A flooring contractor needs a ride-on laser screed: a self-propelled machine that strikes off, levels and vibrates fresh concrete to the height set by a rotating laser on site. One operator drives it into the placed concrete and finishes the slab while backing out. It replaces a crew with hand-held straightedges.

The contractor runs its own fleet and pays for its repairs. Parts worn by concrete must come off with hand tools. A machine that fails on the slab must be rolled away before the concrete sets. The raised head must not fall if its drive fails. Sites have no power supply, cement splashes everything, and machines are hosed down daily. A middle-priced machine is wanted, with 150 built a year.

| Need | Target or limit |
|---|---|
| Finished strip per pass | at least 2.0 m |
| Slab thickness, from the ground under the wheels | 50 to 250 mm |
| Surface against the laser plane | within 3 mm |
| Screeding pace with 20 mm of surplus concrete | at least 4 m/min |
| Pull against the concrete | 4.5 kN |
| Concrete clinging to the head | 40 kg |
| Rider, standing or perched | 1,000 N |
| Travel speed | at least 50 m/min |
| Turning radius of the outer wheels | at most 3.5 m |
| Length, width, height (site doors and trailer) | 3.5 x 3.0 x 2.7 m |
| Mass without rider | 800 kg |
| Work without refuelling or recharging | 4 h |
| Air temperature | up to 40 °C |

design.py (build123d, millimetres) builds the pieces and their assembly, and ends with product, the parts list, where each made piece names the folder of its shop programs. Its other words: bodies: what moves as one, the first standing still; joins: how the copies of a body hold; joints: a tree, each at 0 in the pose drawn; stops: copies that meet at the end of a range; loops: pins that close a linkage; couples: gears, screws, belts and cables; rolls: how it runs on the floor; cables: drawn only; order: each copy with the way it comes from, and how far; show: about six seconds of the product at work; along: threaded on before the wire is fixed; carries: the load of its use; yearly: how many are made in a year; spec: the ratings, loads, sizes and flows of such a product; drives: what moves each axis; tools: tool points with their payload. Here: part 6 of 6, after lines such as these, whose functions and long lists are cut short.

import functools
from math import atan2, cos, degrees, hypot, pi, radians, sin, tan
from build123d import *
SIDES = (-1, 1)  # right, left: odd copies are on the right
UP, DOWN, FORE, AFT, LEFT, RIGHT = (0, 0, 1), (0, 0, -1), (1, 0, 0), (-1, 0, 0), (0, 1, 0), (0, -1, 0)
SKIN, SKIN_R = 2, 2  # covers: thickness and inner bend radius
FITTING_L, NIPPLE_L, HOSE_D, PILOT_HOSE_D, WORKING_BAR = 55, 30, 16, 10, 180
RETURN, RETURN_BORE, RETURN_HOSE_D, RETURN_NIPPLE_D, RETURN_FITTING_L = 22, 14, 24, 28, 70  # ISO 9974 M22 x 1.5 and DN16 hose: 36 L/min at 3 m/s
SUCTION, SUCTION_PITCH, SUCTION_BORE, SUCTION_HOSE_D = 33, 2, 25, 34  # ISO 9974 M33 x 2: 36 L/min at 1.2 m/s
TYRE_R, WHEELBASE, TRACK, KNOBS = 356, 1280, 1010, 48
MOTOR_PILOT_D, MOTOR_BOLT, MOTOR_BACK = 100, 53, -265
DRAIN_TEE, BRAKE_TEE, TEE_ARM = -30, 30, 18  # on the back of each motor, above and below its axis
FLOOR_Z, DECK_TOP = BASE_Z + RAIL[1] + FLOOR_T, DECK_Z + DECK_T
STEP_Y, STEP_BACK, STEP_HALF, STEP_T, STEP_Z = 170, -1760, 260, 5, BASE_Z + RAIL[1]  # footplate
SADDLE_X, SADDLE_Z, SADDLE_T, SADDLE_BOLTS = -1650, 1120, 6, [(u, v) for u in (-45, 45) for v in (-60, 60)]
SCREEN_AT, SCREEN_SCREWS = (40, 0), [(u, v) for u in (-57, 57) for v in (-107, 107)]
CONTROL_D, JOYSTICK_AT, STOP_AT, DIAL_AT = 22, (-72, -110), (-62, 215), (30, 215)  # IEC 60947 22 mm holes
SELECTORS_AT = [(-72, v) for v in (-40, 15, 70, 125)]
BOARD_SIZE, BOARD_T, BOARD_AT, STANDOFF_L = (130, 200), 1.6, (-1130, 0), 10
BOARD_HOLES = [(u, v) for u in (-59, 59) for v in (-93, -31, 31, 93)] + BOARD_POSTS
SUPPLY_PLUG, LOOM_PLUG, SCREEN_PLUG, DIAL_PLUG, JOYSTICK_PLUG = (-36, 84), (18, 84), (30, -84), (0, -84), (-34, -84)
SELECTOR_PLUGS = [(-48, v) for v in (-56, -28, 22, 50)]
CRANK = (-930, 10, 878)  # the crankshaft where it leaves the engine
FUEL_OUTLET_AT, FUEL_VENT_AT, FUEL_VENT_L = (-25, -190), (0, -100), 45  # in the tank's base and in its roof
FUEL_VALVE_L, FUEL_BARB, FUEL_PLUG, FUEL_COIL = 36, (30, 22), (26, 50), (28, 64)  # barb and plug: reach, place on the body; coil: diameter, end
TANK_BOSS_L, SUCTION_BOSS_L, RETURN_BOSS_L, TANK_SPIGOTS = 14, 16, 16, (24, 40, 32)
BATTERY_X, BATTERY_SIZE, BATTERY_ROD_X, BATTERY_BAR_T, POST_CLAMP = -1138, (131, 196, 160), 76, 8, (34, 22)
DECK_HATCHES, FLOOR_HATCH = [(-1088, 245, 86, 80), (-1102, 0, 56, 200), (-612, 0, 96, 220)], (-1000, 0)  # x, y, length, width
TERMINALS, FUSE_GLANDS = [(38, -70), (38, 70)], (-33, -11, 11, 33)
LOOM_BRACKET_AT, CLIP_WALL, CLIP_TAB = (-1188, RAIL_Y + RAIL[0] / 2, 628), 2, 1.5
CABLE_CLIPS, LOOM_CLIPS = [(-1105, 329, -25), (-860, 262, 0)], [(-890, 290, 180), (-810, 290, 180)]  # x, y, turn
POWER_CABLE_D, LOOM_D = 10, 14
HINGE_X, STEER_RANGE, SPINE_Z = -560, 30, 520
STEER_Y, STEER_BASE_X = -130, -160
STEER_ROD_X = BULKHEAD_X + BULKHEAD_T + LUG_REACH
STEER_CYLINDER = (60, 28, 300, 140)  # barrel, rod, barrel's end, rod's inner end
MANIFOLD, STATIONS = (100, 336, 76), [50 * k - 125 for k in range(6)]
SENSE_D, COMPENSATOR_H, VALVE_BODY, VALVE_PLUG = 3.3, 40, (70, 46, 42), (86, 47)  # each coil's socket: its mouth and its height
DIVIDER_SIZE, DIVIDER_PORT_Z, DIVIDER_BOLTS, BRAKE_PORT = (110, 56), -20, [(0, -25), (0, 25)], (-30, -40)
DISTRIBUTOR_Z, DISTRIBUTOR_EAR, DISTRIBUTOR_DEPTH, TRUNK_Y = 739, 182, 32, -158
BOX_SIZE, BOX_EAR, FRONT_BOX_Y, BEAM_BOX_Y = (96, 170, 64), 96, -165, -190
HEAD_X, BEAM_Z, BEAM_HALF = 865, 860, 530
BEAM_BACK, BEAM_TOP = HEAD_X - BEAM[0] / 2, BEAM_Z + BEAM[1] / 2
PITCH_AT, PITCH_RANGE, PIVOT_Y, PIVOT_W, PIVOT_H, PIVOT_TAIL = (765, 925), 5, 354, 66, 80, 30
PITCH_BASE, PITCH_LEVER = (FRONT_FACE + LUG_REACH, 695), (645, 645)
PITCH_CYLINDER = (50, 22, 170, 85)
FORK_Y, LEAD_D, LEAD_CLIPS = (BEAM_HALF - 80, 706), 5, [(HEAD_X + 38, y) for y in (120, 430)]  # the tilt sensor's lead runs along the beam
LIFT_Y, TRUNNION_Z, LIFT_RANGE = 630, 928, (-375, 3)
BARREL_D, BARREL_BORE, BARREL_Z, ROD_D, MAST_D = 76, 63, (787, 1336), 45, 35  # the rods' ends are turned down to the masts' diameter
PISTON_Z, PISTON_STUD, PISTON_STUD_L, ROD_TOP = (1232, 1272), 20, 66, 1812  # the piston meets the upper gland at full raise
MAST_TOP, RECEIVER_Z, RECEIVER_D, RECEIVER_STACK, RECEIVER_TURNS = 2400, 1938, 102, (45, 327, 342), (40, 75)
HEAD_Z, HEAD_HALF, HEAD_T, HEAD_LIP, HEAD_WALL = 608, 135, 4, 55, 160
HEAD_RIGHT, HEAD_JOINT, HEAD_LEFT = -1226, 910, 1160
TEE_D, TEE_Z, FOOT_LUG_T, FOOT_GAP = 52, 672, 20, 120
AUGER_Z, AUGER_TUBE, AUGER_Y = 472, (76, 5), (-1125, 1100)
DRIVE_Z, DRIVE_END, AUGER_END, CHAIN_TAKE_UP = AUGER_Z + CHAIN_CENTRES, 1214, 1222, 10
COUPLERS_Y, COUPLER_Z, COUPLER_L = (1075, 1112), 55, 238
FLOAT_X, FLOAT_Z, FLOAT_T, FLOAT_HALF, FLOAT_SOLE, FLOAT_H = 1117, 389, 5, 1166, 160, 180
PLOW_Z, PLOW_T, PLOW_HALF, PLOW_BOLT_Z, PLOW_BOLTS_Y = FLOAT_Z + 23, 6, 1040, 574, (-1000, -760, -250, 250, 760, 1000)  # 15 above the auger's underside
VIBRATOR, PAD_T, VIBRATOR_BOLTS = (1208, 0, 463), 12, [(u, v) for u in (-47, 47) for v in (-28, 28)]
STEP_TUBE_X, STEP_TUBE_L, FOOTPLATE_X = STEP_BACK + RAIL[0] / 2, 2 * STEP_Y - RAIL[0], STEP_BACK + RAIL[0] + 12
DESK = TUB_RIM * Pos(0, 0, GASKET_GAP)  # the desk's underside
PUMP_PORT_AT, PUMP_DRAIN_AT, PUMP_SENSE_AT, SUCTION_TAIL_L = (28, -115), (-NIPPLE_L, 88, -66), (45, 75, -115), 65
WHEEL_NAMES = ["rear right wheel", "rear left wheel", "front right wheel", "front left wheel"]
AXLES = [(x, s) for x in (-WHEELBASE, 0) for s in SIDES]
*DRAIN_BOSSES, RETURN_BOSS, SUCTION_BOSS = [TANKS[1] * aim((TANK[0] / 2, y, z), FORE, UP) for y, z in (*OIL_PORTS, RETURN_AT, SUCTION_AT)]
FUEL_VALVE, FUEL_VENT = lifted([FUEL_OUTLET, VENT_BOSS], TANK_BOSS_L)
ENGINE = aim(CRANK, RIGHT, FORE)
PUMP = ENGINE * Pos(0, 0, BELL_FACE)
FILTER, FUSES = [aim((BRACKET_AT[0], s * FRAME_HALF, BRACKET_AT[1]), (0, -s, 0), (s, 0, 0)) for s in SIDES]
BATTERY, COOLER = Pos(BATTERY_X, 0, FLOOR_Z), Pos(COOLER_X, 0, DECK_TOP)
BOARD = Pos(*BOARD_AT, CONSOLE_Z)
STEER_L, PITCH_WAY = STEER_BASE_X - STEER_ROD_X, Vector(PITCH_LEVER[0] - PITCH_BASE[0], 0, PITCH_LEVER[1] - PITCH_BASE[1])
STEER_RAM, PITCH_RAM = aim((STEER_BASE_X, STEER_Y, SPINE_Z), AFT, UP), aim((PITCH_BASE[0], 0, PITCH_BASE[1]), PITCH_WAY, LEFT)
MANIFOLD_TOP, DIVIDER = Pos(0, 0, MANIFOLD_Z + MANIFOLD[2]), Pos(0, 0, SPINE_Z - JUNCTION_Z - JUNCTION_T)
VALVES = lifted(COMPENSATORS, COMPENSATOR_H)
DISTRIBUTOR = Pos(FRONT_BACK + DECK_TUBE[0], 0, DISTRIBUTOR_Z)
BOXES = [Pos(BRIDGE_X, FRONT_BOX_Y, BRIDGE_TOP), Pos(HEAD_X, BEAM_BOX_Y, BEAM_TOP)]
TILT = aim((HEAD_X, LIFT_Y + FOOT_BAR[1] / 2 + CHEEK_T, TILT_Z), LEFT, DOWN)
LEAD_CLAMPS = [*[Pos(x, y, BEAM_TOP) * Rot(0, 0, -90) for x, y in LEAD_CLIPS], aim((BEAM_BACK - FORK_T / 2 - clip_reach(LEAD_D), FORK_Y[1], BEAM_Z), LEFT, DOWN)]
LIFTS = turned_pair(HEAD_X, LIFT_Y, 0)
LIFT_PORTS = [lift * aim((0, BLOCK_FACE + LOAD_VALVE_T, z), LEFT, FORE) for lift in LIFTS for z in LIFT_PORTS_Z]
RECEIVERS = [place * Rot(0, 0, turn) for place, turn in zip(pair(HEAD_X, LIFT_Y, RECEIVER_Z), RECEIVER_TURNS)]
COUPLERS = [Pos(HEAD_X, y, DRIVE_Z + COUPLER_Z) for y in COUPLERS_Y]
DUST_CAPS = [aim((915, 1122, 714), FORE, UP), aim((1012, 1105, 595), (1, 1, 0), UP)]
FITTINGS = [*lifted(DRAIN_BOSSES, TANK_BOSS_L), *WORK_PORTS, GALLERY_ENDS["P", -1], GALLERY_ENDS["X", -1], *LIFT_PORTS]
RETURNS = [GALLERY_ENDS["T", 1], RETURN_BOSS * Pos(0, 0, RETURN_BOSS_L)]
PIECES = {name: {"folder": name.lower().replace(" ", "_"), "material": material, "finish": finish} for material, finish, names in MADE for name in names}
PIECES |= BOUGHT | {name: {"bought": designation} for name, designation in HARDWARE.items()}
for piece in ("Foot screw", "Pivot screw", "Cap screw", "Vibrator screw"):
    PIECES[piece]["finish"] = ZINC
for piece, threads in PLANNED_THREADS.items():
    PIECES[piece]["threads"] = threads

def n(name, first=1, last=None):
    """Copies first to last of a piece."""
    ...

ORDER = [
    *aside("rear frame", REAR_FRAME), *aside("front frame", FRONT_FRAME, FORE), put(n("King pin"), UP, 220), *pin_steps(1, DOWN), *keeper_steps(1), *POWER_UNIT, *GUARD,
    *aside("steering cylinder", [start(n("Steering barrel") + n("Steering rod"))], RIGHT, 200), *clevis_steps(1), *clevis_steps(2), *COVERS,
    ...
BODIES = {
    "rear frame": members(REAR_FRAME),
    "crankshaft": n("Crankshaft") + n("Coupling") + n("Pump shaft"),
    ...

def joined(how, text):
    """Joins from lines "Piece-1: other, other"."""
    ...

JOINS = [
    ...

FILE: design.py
    *[[name, "Console tub-1", "press"] for name in n("Desk nut", 1, 8) + n("Standoff", 1, len(BOARD_HOLES))],
    *[[f"Mast clamp-{k}", f"{held}-{k}", "clamp"] for k in (1, 2) for held in ("Upper rod", "Mast")],
    *joined("clamp", "Coupling-1: Crankshaft-1, Pump shaft-1\nBattery-1: Post clamp-1, Post fuse-1"),
    *joined("press", "Pillow ring-1: Idle stub-1\nFlange ring-1: Drive stub-1"),  # a light fit, locked by each ring's own two set screws
]


# Hoses and cables

def outlet(place, point, way):
    """Where a line leaves a unit, and which way."""
    frame = Plane(place)
    return frame.from_local_coords(point), frame.from_local_coords(Vector(point) + Vector(way)) - frame.from_local_coords(point)


def lead(end, length):
    """The points of a line that leaves an outlet straight for that length."""
    return [tuple(end[0]), tuple(end[0] + end[1] * length)]


def hose_end(k, length):
    return lead(outlet(FITTINGS[k - 1], (0, 0, FITTING_L), UP), length)


def return_end(k, length):
    return lead(outlet(RETURNS[k - 1], (0, 0, RETURN_FITTING_L), UP), length)


def bends(route, radius):
    """Points along the corners of a route, rounded to radius. A body's name holds from the next bend on, which flexes."""
    corners, bodies, body = [], [], None
    for item in route:
        if isinstance(item, str):
            body = item
        else:
            corners.append(Vector(item))
            bodies.append(body)
    legs = [b - a for a, b in zip(corners, corners[1:])]
    tangents = [0, *[tan(radians(a.get_angle(b)) / 2) for a, b in zip(legs, legs[1:])], 0]
    fits = [leg.length / (a + b) for leg, a, b in zip(legs, tangents, tangents[1:])]
    points = [(bodies[0], corners[0], legs[0])]
    for k in range(1, len(legs)):
        reach = tangents[k] * min(radius if bodies[k] == bodies[k - 1] else 1e4, fits[k - 1], fits[k])
        points += [(bodies[k - 1], corners[k] - legs[k - 1].normalized() * reach, legs[k - 1]), (bodies[k], corners[k] + legs[k].normalized() * reach, legs[k])]
    points.append((bodies[-1], corners[-1], legs[-1]))
    return [point for point, after in zip(points, points[1:]) if (point[1] - after[1]).length > 1] + points[-1:]


def line(d, points, finish="black rubber"):
    return {"d": d, "finish": finish, "through": [[body, [round(v, 1) for v in at], [round(v, 3) for v in way.normalized()]] for body, at, way in points]}


def cable(d, *route, radius=None, finish="black rubber"):
    return line(d, bends(route, radius or 6 * d), finish)


def helix(body, spine, turns):
    """The points of a cable's coil along a bowed spine."""
    (a, b, c), coil = map(Vector, spine), []
    for k in range(round(4 * turns) + 1):
        t, turn = k / (4 * turns), k * pi / 2
        along = ((b - a) * (1 - t) + (c - b) * t) * 2
        frame = Plane(a * (1 - t) ** 2 + b * 2 * t * (1 - t) + c * t * t, along.cross(Vector(FORE)), along)
        out, ahead = frame.x_dir * cos(turn) + frame.y_dir * sin(turn), frame.y_dir * cos(turn) - frame.x_dir * sin(turn)
        coil.append((body, frame.origin + out * COIL_R, ahead * 2 * pi * COIL_R * turns + along))
    return coil


def coiled_cable(top, spine, turns, bottom):
    """A receiver's cable: a lead from its plug, a coil and a lead to the junction box."""
    coil = helix(FRONT, spine, turns)
    (_, first, inward), (_, last, outward) = coil[0], coil[-1]
    upper = bends([*top, FRONT, tuple(first - (Vector(spine[1]) - Vector(spine[0])).normalized() * 230), *lead((first, -inward.normalized()), 30)[::-1]], 20)
    return line(5, upper + coil[1:-1] + bends([FRONT, *lead((last, outward.normalized()), 30), *bottom], 30))


def rise(k, x, y):
    """A hose from the manifold up through the deck cover."""
    return [FRONT, *hose_end(k, x - MANIFOLD[0] / 2 - FITTING_L), (x, y, 1095 - x)]


def ram_port(ram, size, z, length):
    return lead(outlet(ram, (0, 5 - size[0] / 2 - NIPPLE_L, z), RIGHT), length)[::-1]


def wheel_port(x, s, y):
    return [(x, s * (TRACK / 2 + MOTOR_BACK - NIPPLE_L), TYRE_R), (x, s * y, TYRE_R)]


def motor_tee(x, s, tee, way, length):
    """A line from the drain or brake fitting of the motor at x on side s: fore or aft (way 1 or -1), or across (0)."""
    back, z = TRACK / 2 + MOTOR_BACK, TYRE_R - tee
    if way:
        return [(x + way * reach, s * (back - TEE_ARM), z) for reach in (TEE_ARM, TEE_ARM + length)]
    return [(x, s * (back - NIPPLE_L), z)]


def straight(d, body, a, b):
    return line(d, [(body, Vector(end), Vector(b) - Vector(a)) for end in (a, b)])


def fuse_gland(k, way, length):
    return lead(outlet(FUSES, (FUSE_GLANDS[k], way * 74, 40), (0, way, 0)), length)


def box_gland(k, point, way, length):
    return lead(outlet(BOXES[k], point, way), length)


def board_plug(at, length):
    return lead(outlet(BOARD, (*at, STANDOFF_L + BOARD_T + 8), UP), length)[::-1]


def terminal(k, way, length):
    reach = POST_CLAMP[1] - 14 if way == UP else POST_CLAMP[0] / 2
    return lead(outlet(BATTERY, Vector(*TERMINALS[k], BATTERY_SIZE[2] + 14) + Vector(way) * reach, way), length)


def to_fuse_box(k, offset):
    """A battery lead through the loom bracket's grommet and up into the fuse box."""
    x, y, z = LOOM_BRACKET_AT
    return [(x + offset, y - 50, z), (x + offset, y + 42, z), *fuse_gland(k, -1, 45)[::-1]]


def tilt_lead():
    """From the beam's junction box through three clips, and by a coil that follows the lift to the sensor on the head."""
    z, (x, y, _) = BEAM_TOP + CLIP_WALL + LEAD_D / 2, Plane(LEAD_CLAMPS[2]).from_local_coords((0, 0, CLIP_WALL + LEAD_D / 2))
    coil = helix("cross beam", [(x - 25, y + COIL_R, height) for height in (820, 785, 750)], 10.5)
    (_, first, inward), (_, last, outward) = coil[0], coil[-1]
    upper = bends(["cross beam", *box_gland(1, (-26, 113, 27), LEFT, 50), (LEAD_CLIPS[0][0], 60, z), (LEAD_CLIPS[1][0], 475, z), (755, 520, z + 3), (755, y, z), (x, y, z),
                   *lead((first, -inward.normalized()), 25)[::-1]], 20)
    return line(LEAD_D, upper + coil[1:-1] + bends(["cross beam", *lead((last, outward.normalized()), 30), "head", *lead(outlet(TILT, (-38, 0, 15), AFT), 45)[::-1]], 20))


REAR, FRONT, COIL_R, TETHER = "rear frame", "front frame", 20, "#b5271c plastic"
CABLE_Z, LOOM_Z = [DECK_TOP + CLIP_WALL + d / 2 for d in (POWER_CABLE_D, LOOM_D)]
PUMP_PORTS = [*[outlet(PUMP, (s * (42 + NIPPLE_L), *PUMP_PORT_AT), (s, 0, 0)) for s in SIDES], outlet(PUMP, PUMP_DRAIN_AT, AFT)]
FILTER_PORTS = [outlet(FILTER, (s * 22, 62 + NIPPLE_L, 55), LEFT) for s in SIDES]
COOLER_PORTS = [outlet(COOLER, (0, s * 95, 290 + NIPPLE_L), UP) for s in SIDES]
RECEIVER_PLUGS = [outlet(place, (-RECEIVER_D / 2 - 42, 0, RECEIVER_STACK[0] / 2), AFT) for place in RECEIVERS]
DIVIDER_Z, DIVIDER_REACH = DIVIDER.position.Z + DIVIDER_PORT_Z, DIVIDER_SIZE[0] / 2 + NIPPLE_L
DISTRIBUTOR_X = DISTRIBUTOR.position.X + DISTRIBUTOR_DEPTH
SOCKET_X, SOCKET_Z = VALVE_PLUG[0], VALVES[0].position.Z + VALVE_PLUG[1]
HOSES = [
    # tank, pump, manifold, cooler, filter, tank; the pump's load signal, and its case drain, which runs above the case and ends under the oil
    cable(SUCTION_HOSE_D, REAR, *lead(outlet(SUCTION_BOSS, (0, 0, SUCTION_BOSS_L + SUCTION_TAIL_L), UP), 124), *lead(PUMP_PORTS[0], 108)[::-1]),
    cable(12, REAR, *hose_end(2, 66), (-1062, 224, 680), *lead(PUMP_PORTS[2], 102)[::-1], radius=50),
    cable(HOSE_D, FRONT, *hose_end(15, 62), (-140, -285, 600), (-330, -30, 635), REAR, (-625, -30, 625), (-632, -30, 820), *lead(PUMP_PORTS[1], 150)[::-1]),
    cable(RETURN_HOSE_D, FRONT, *return_end(1, 84), (-140, 300, 600), (-330, 55, 638), REAR, (-612, 55, 630), (-612, 55, 850), (-680, 225, 1113), *lead(COOLER_PORTS[1], 78)[::-1]),
    cable(RETURN_HOSE_D, REAR, *lead(COOLER_PORTS[0], 78), (-700, -360, 1113), *lead(FILTER_PORTS[1], 140)[::-1], radius=110),
    cable(RETURN_HOSE_D, REAR, *lead(FILTER_PORTS[0], 78), (-1010, -362, 1013), (-1050, -362, 544), *return_end(2, 78)[::-1], radius=90),
    cable(PILOT_HOSE_D, FRONT, *hose_end(16, 62), (-140, -285, 632), (-330, -58, 645), REAR, (-630, -58, 630), (-660, -58, 870), (-730, 60, 930), *lead(outlet(PUMP, PUMP_SENSE_AT, FORE), 130)[::-1]),
    # steering and pitch cylinders
    cable(HOSE_D, FRONT, *hose_end(3, 60), (165, -322, 612), (-110, -322, 608), "steering barrel", *ram_port(STEER_RAM, STEER_CYLINDER, 65, 120)),
    cable(HOSE_D, FRONT, *hose_end(4, 60), (165, -322, 640), (-220, -322, 634), "steering barrel", *ram_port(STEER_RAM, STEER_CYLINDER, STEER_CYLINDER[2] - 20, 110)),
    cable(HOSE_D, FRONT, *hose_end(9, 125), (300, 25, 530), "pitch barrel", *ram_port(PITCH_RAM, PITCH_CYLINDER, PITCH_CYLINDER[2] - 20, 95)),
    cable(HOSE_D, FRONT, *hose_end(10, 145), (310, 25, 565), "pitch barrel", *ram_port(PITCH_RAM, PITCH_CYLINDER, 65, 72)),
    # travel: the divider feeds each side's front motor, and that its rear one
    cable(HOSE_D, FRONT, *hose_end(7, 65), (170, -22, DIVIDER_Z), (DIVIDER_REACH, -22, DIVIDER_Z)),
    cable(HOSE_D, FRONT, *hose_end(8, 100), (205, 22, DIVIDER_Z), (DIVIDER_REACH, 22, DIVIDER_Z)),
    *[cable(HOSE_D, FRONT, (20, s * DIVIDER_REACH, DIVIDER_Z), (20, s * 125, DIVIDER_Z), *wheel_port(25, s, 170)[::-1]) for s in SIDES],
    *[cable(HOSE_D, FRONT, *wheel_port(-25, s, 70), (-330, s * 66, 400), REAR, (HINGE_X, s * 60, 250), (-790, s * 66, 400), *wheel_port(25 - WHEELBASE, s, 70)[::-1]) for s in SIDES],
    *[cable(HOSE_D, FRONT, (-DIVIDER_REACH, s * 22, DIVIDER_Z), (-300, s * 22, DIVIDER_Z), REAR, (HINGE_X, s * 30, 250), (-790, s * 40, 400), *wheel_port(-25 - WHEELBASE, s, 44)[::-1]) for s in SIDES],
    # case drains to the tank, and the brake line from the divider's shuttle, which senses the travel valve's side of the counterbalance valves
    *[straight(PILOT_HOSE_D, body, *motor_tee(x, -1, tee, 0, 0), *motor_tee(x, 1, tee, 0, 0)) for body, x in ((FRONT, 0), (REAR, -WHEELBASE)) for tee in (DRAIN_TEE, BRAKE_TEE)],
    *[cable(PILOT_HOSE_D, FRONT, *motor_tee(0, s, tee, -1, 130), (-330, s * 92, 400), REAR, (HINGE_X, s * 86, 250), (-790, s * 92, 380), *motor_tee(-WHEELBASE, s, tee, 1, 130)[::-1])
      for s, tee in zip(SIDES, (DRAIN_TEE, BRAKE_TEE))],
    cable(PILOT_HOSE_D, REAR, *motor_tee(-WHEELBASE, 1, DRAIN_TEE, 1, 80), (-1080, 110, 410), (*FLOOR_HATCH, 410), (*FLOOR_HATCH, 540), *hose_end(1, 50)[::-1], radius=45),
    cable(PILOT_HOSE_D, FRONT, *lead(outlet(DIVIDER, (BRAKE_PORT[0], -DIVIDER_SIZE[0] / 2 - 20, BRAKE_PORT[1]), RIGHT), 55), (-90, -150, 340), *motor_tee(0, -1, BRAKE_TEE, -1, 70)[::-1]),
    # lifts and auger
    cable(HOSE_D, *rise(5, 195, -50), (480, -50, 925), "right barrel", *hose_end(17, 540)[::-1], radius=150),
    cable(HOSE_D, *rise(6, 170, -50), (480, -75, 950), "right barrel", *hose_end(18, 570)[::-1], radius=150),
    cable(HOSE_D, *rise(11, 195, 75), (500, 75, 935), "left barrel", (850, 270, 940), *hose_end(19, 60)[::-1], radius=150),
    cable(HOSE_D, *rise(12, 170, 75), (500, 75, 955), "left barrel", (835, 270, 970), *hose_end(20, 70)[::-1], radius=150),
    *[cable(HOSE_D, *rise(13 + k, 195 - 25 * k, 125), (490 - 20 * k, 370, 885 + 20 * k), (660 - 20 * k, 520, 1270 + 22 * k), "head", (1200 + 20 * k, 1500 + 60 * k, 1610 + 30 * k),
            *lead(outlet(COUPLERS[k], (0, 0, COUPLER_L), UP), 70)[::-1], radius=500) for k in (0, 1)],
    # petrol, from the shut-off valve under the deck, where a weep falls to the ground; the tank breathes from its roof, through the engine's canister
    cable(10, REAR, *lead(outlet(FUEL_VALVE, (FUEL_BARB[0], 0, FUEL_BARB[1]), FORE), 132.5), *lead(outlet(ENGINE, (-125, -10, 200), AFT), 47.5)[::-1], radius=34),
    cable(10, REAR, *lead(outlet(FUEL_VENT, (0, 0, FUEL_VENT_L), UP), 171), (CRANK[0] - 145, FUEL_VENT_AT[1], 1140)),
]
WIRES = [
    # battery to starter, engine block and fuse box
    cable(10, REAR, *terminal(1, UP, 86), (-770, 70, 762), *lead(outlet(ENGINE, (160, -35, 30), DOWN), 90)[::-1]),
    cable(10, REAR, *terminal(0, UP, 76), (CRANK[0] - 120, -70, 752)),
    cable(7, REAR, *terminal(1, LEFT, 50), (-1165, 200, 640), *to_fuse_box(2, 3.7), radius=26),
    cable(7, REAR, *terminal(0, AFT, 55), (-1185, 150, 676), *to_fuse_box(1, -3.7), radius=26),
    # fuse box to controller, stop button, engine with its key switch and the fuel valve, fan, saddle switch and front junction box
    cable(9, REAR, *fuse_gland(1, 1, 110), (-1255.5, 130, 1120), (-1255.5, 130, 1342), *board_plug(SUPPLY_PLUG, 36)),
    cable(5, REAR, *fuse_gland(0, 1, 130), (-1262.5, 130, 1150), (-1262.5, 130, 1310), (-1275, 215, 1306), *lead(outlet(DESK, (*STOP_AT, SKIN - 40), DOWN), 45)[::-1]),
    cable(8, REAR, *fuse_gland(2, 1, 95), (-1130, 325, 1012), (-1125, 240, 985), (-1105, 150, 950), *lead(outlet(ENGINE, (-125, 22, 15), AFT), 55)[::-1], radius=36),
    cable(4, REAR, *lead(outlet(ENGINE, (-125, -40, 200), AFT), 39.5), *lead(outlet(FUEL_VALVE, (FUEL_PLUG[0], 0, FUEL_PLUG[1]), FORE), 144.5)[::-1]),
    cable(6, REAR, *fuse_gland(3, 1, 70), (-700, 352, 987), (-670, 0, 940), *lead(outlet(COOLER, (-72, 0, 150), AFT), 70)[::-1]),
    cable(5, REAR, (SADDLE_X - 50, 100, SADDLE_Z), (SADDLE_X - 50, 100, 1060), (STEP_TUBE_X, 42, 1000), (STEP_TUBE_X, 36, 520), (STEP_BACK - 25, 60, 500), (STEP_BACK - 15, 140, 424),
          (-1350, 140, 424), (-1200, 200, 424), (-1190, 352, 424), *fuse_gland(0, -1, 250)[::-1]),
    cable(POWER_CABLE_D, REAR, *fuse_gland(3, -1, 47), (-962, CABLE_CLIPS[1][1], CABLE_Z), (-690, CABLE_CLIPS[1][1], CABLE_Z), (-640, 75, 790), FRONT,
          (-640, 20, 640), (-330, 20, 640), (-120, 225, 632), (0, 222, 700), (258, 222, 700), (255, -15, 700),
          (250, -15, 805), (250, FRONT_BOX_Y, 805), *box_gland(0, (-62, 0, 24), AFT, 73)[::-1]),
    # controller to the front junction box and the desk
    cable(LOOM_D, REAR, *board_plug(LOOM_PLUG, 46)[::-1], (-1258, 190, 1340), (-1258, 190, 1190), (-1130, 300, 1135), (-1060, 322, 765),
          (-950, LOOM_CLIPS[0][1], LOOM_Z), (-780, LOOM_CLIPS[1][1], LOOM_Z), (-715, 290, 775), (-650, -5, 790), FRONT, (-610, -5, 625),
          (-330, -5, 635), (-110, 200, 630), (10, 200, 700), (236, 200, 700), (236, 25, 700), (240, 25, 892), *box_gland(0, (-26, 113, 27), LEFT, 77)[::-1], radius=46),
    *[cable(3, REAR, *lead(outlet(DESK, (*at, SKIN - 40), DOWN), 20), *board_plug(plug, 22)) for at, plug in zip([JOYSTICK_AT, *SELECTORS_AT], [JOYSTICK_PLUG, *SELECTOR_PLUGS])],
    cable(3, REAR, *lead(outlet(DESK, (*DIAL_AT, SKIN - 40), DOWN), 16), (-1150, 150, 1372), (-1140, 0, 1350), *board_plug(DIAL_PLUG, 34)),
    cable(5, REAR, *lead(outlet(DESK, (SCREEN_AT[0], -40, SKIN - 26), DOWN), 30), *board_plug(SCREEN_PLUG, 30)),
    # valve coils to their distributor, and its trunk to the front junction box
    *[straight(4, FRONT, (-SOCKET_X, y, SOCKET_Z), (DISTRIBUTOR_X, y, DISTRIBUTOR_Z)) for y in STATIONS],
    *[cable(4, FRONT, (SOCKET_X, y, SOCKET_Z), (104, y, SOCKET_Z), (104, y + 25, DISTRIBUTOR_Z), (DISTRIBUTOR_X, y + 25, DISTRIBUTOR_Z)) for y in STATIONS],
    cable(12, FRONT, (DISTRIBUTOR_X, TRUNK_Y, DISTRIBUTOR_Z), (140, TRUNK_Y, DISTRIBUTOR_Z), (140, 20, DISTRIBUTOR_Z), (140, 20, 830), *box_gland(0, (-62, 45, 24), AFT, 183)[::-1], radius=50),
    # receivers, tilt sensor and vibrator
    coiled_cable(["right rod", *lead(RECEIVER_PLUGS[0], 20)], [(672, -680, 1765), (490, -545, 1300), (292, -450, 900)], 46, [(240, -400, 785), (300, -335, 885), *box_gland(0, (-26, -113, 27), RIGHT, 45)[::-1]]),
    coiled_cable(["head", *lead(RECEIVER_PLUGS[1], 20)], [(763, 500, 1789), (640, 410, 1130), (450, 250, 1010)], 46, [(375, 170, 985), (405, 25, 985), *box_gland(0, (20, 99, 24), LEFT, 70)[::-1]]),
    cable(6, FRONT, *box_gland(0, (62, 4, 24), FORE, 50), "cross beam", (620, -175, 800), *box_gland(1, (-62, 0, 24), AFT, 50)[::-1]),
    cable(8, FRONT, *box_gland(0, (62, -3.5, 24), FORE, 45), (520, -190, 640), "cross beam", (700, -260, 620), (950, -330, 740), *box_gland(1, (62, 0, 24), FORE, 45)[::-1], radius=120),
    tilt_lead(),
    cable(8, "cross beam", *box_gland(1, (-26, -113, 27), RIGHT, 30), (935, -335, 915), (1010, -440, 750), (1290, -545, 520), (1335, -215, 50), "head",
          *lead(outlet(Pos(*VIBRATOR), (54, 0, 56), FORE), 50)[::-1], radius=110),
]

TETHERS = [cable(3, "head", *lead(outlet(coupler, (radius, 0, z), FORE), 25), corner, *lead(outlet(cap, (0, 0, 50), UP), 18)[::-1], finish=TETHER)
           for coupler, radius, z, corner, cap in zip(COUPLERS, (11, 14), (24, 150), ((975, 1120, 750), (1030, 1148, 650)), DUST_CAPS)]


def joint(name, kind, parent, at, axis, limits=None, moves=None, **more):
    return {"name": name, "type": kind, "on": parent, "moves": moves or name, "at": list(at), "axis": list(axis), **({"range": list(limits)} if limits else {}), **more}


def drive(name, by, rated, peak, speed, **more):
    return {"joint": name, "by": by, "rated": rated, "peak": peak, "speed": speed, **more}


product = {
    "name": "Ride-on concrete laser screed",
    "yearly": 150,
    "pieces": PIECES,
    "bodies": BODIES,
    "joins": JOINS,
    "joints": [
        joint("steering", "hinge", "rear frame", (HINGE_X, 0, SPINE_Z), UP, (-STEER_RANGE, STEER_RANGE), "front frame"),
        joint("steering barrel", "hinge", "front frame", (STEER_BASE_X, STEER_Y, SPINE_Z), UP),
        joint("steering rod", "slide", "steering barrel", (STEER_ROD_X, STEER_Y, SPINE_Z), AFT, (-75, 65)),
        *[joint(name, "hinge", "rear frame" if x else "front frame", (x, s * TRACK / 2, TYRE_R), LEFT) for name, (x, s) in zip(WHEEL_NAMES, AXLES)],
        # The engine runs at 3600 rpm on its own governor; it is no axis of the controller.
        joint("engine", "hinge", "rear frame", CRANK, LEFT, moves="crankshaft"),
        joint("pitch", "hinge", "front frame", (PITCH_AT[0], 0, PITCH_AT[1]), LEFT, (-PITCH_RANGE, PITCH_RANGE), "cross beam"),
        joint("pitch barrel", "hinge", "front frame", (PITCH_BASE[0], 0, PITCH_BASE[1]), LEFT),
        joint("pitch rod", "slide", "pitch barrel", (PITCH_LEVER[0], 0, PITCH_LEVER[1]), PITCH_WAY.normalized(), (-28, 27)),
        # The head is rigid on the left rod and pinned to the right one: both lifts together set its height, their difference its roll.
        joint("head roll", "hinge", "cross beam", (HEAD_X, LIFT_Y, TRUNNION_Z), FORE, moves="left barrel"),
        joint("left lift", "slide", "left barrel", (HEAD_X, LIFT_Y, TRUNNION_Z), UP, LIFT_RANGE, "head"),
        joint("right trunnion", "hinge", "cross beam", (HEAD_X, -LIFT_Y, TRUNNION_Z), FORE, moves="right barrel"),
        joint("right lift", "slide", "right barrel", (HEAD_X, -LIFT_Y, TRUNNION_Z), UP, LIFT_RANGE, "right rod"),
        joint("auger drive", "hinge", "head", (HEAD_X, HEAD_LEFT, DRIVE_Z), LEFT),
        joint("auger", "hinge", "head", (HEAD_X, 0, AUGER_Z), LEFT),
        joint("vibrator", "hinge", "head", VIBRATOR, LEFT, moves="vibrator rotor"),
    ],
    "loops": [
        {"between": ["steering rod", "rear frame"], "at": [STEER_ROD_X, STEER_Y, SPINE_Z], "axis": list(UP)},
        {"between": ["pitch rod", "cross beam"], "at": [PITCH_LEVER[0], 0, PITCH_LEVER[1]], "axis": list(LEFT)},
        {"between": ["right rod", "head"], "at": [HEAD_X, -LIFT_Y, TEE_Z], "axis": list(FORE)},
    ],
    "stops": [{"joint": f"{side} lift", "at": LIFT_RANGE[1], "between": [f"Piston-{k}", f"Gland-{2 * k}"]} for k, side in ((1, "right"), (2, "left"))],
    "couples": [{"follows": "auger", "drive": "auger drive", "between": ["Auger sprocket-1", "Drive sprocket-1"], "belt": "Chain-1"}],
    # Rated at 100 bar, peak at 180 bar, cylinders at their weakest; the wheel motors work in series pairs, 80 and 90 bar each.
    # The pump's 36 L/min serves the auger (28), travel at screeding pace (2 to 5) and both trimming lifts (0.9), or full travel (20).
    # It stands 20 bar above the highest load, and each compensator holds 10 bar across its valve, so a coil's current sets its flow whatever the other loads are.
    # Screeding leaves 3.5 to 4.5 kW in the oil: 28 to 36 K over the outside air in the 5 kW cooler.
    # The auger turns at 206 rpm and moves 211 L/min half full. The plow passes it 198 L/min at 5 m/min; lowered in its slots, as much at 14 m/min.
    # Counterbalance valves on the lift, pitch and steering cylinders hold them if a hose fails, and give way above 210 bar.
    "drives": [
        *[drive(name, [f"Wheel motor-{k + 1}", f"Wheel shaft-{k + 1}"], 400, 480, 150, brake=True) for k, name in enumerate(WHEEL_NAMES)],
        drive("steering", ["Steering barrel-1", "Steering rod-1"], 1300, 2300, 15),
        drive("pitch", ["Pitch barrel-1", "Pitch rod-1"], 2400, 4300, 4),
        drive("right lift", ["Barrel-1", "Lower rod-1"], 15000, 27000, 85),
        drive("left lift", ["Barrel-2", "Lower rod-2"], 15000, 27000, 85),
        drive("auger drive", ["Auger motor-1", "Auger motor shaft-1"], 140, 240, 1590),
        drive("vibrator", ["Vibrator-1", "Vibrator rotor-1"], 0.3, 0.8, 27000),
    ],
    "tools": [{"on": "Float-1", "at": [FLOAT_X + FLOAT_SOLE / 2, 0, FLOAT_Z], "payload_kg": 40}],  # an allowance for concrete that clings to the head; the rider stands under "carries"
    "rolls": {"along": list(FORE), "wheels": [[name, f"Tyre-{k + 1}"] for k, name in enumerate(WHEEL_NAMES)]},
    "carries": [{"on": ["Footplate-1"], "newtons": 1000}, {"on": ["Saddle-1"], "newtons": 1000}],
    # Rails, all 12 V from the battery and the engine's 26 A charging coil, through the fuse box:
    #   starter, 150 A: straight from the battery on 16 mm2, worked by the key switch
    #   all others: from a 60 A fuse on the battery's post, on 10 mm2, and behind the key relay, which the engine's key switch works through the engine cable;
    #     with the key out nothing draws current
    #   logic, 3 A fuse: controller (J1) and its 5 V regulator; screen (J3), joystick (J4), dial (J5), selectors (J6 to J9); the cooler's 80 C switch (through J1);
    #     both receivers (coiled cables) and the tilt sensor, through the junction boxes and the main loom (J2). An open input reads out of range and stops its axis.
    #   valves, 15 A fuse behind the stop relay and the saddle relay, whose coil runs through the saddle switch: twelve coils of 1.5 A, six at most at a time.
    #     Each valve is fed by its own current-limited switch and shunt, and each coil is pulsed by a low-side switch, through the main loom and the valve distributor,
    #     so no single short energises it. As the travel valve centres, the counterbalance valves stop the wheels and the brake line drains, which sets the spring brakes.
    #   vibrator, 20 A fuse behind the stop relay: 14 A through a relay that the controller switches, on 2.5 mm2 through both junction boxes
    #   fan, 7.5 A fuse: 5 A through a relay that the cooler's 50 C switch or the controller works
    #   ignition and fuel valve, 5 A fuse behind the stop relay: 0.5 A through the engine cable
    # The stop button, on its own cable, drops the stop relay, which also earths the ignition.
    "cables": HOSES + WIRES + TETHERS,
    "order": ORDER,
    "show": [
        {"move": {"steering": 20}, "seconds": 0.8},
        {"move": {"steering": 0, "roll": 500}, "seconds": 1.2},
        {"move": {"left lift": -260, "right lift": -260, "pitch": 3}, "seconds": 1},
        {"move": {"left lift": -235, "right lift": -280, "pitch": 0, "auger drive": 360, "vibrator": 720, "engine": 720}, "seconds": 0.7},
        {"move": {"roll": 250, "left lift": -260, "right lift": -260, "auger drive": 4680, "vibrator": 5040, "engine": 5040}, "seconds": 3, "steady": True},
        {"move": {"left lift": 0, "right lift": 0}, "seconds": 1},
    ],
    "spec": {
        "grams": 800000,
        "volts": 12,
        "loads": [*[{"in": name, "bar": WORKING_BAR} for name in ("Barrel-1", "Barrel-2", "Manifold-1")],
                  {"on": "Plow-1", "newtons": 4500, "way": list(FORE), "at": [HEAD_X - HEAD_HALF, 0, PLOW_Z + 40]}],  # the wheels' rated pull
        # the feeds of the two lifts; the other circuits run through hoses and bought units
        "flows": [{"of": "oil", "bar": WORKING_BAR, "bore": 5, "in": list(Plane(port).from_local_coords((0, 0, FITTING_L - 5))),
                   "out": list(Plane(LIFTS[k // 2]).from_local_coords((0, BARREL_BORE / 2 - 3, z)))} for k, (port, z) in enumerate(zip(LIFT_PORTS, 2 * [1000, PISTON_Z[1] + 6]))],
    },
}
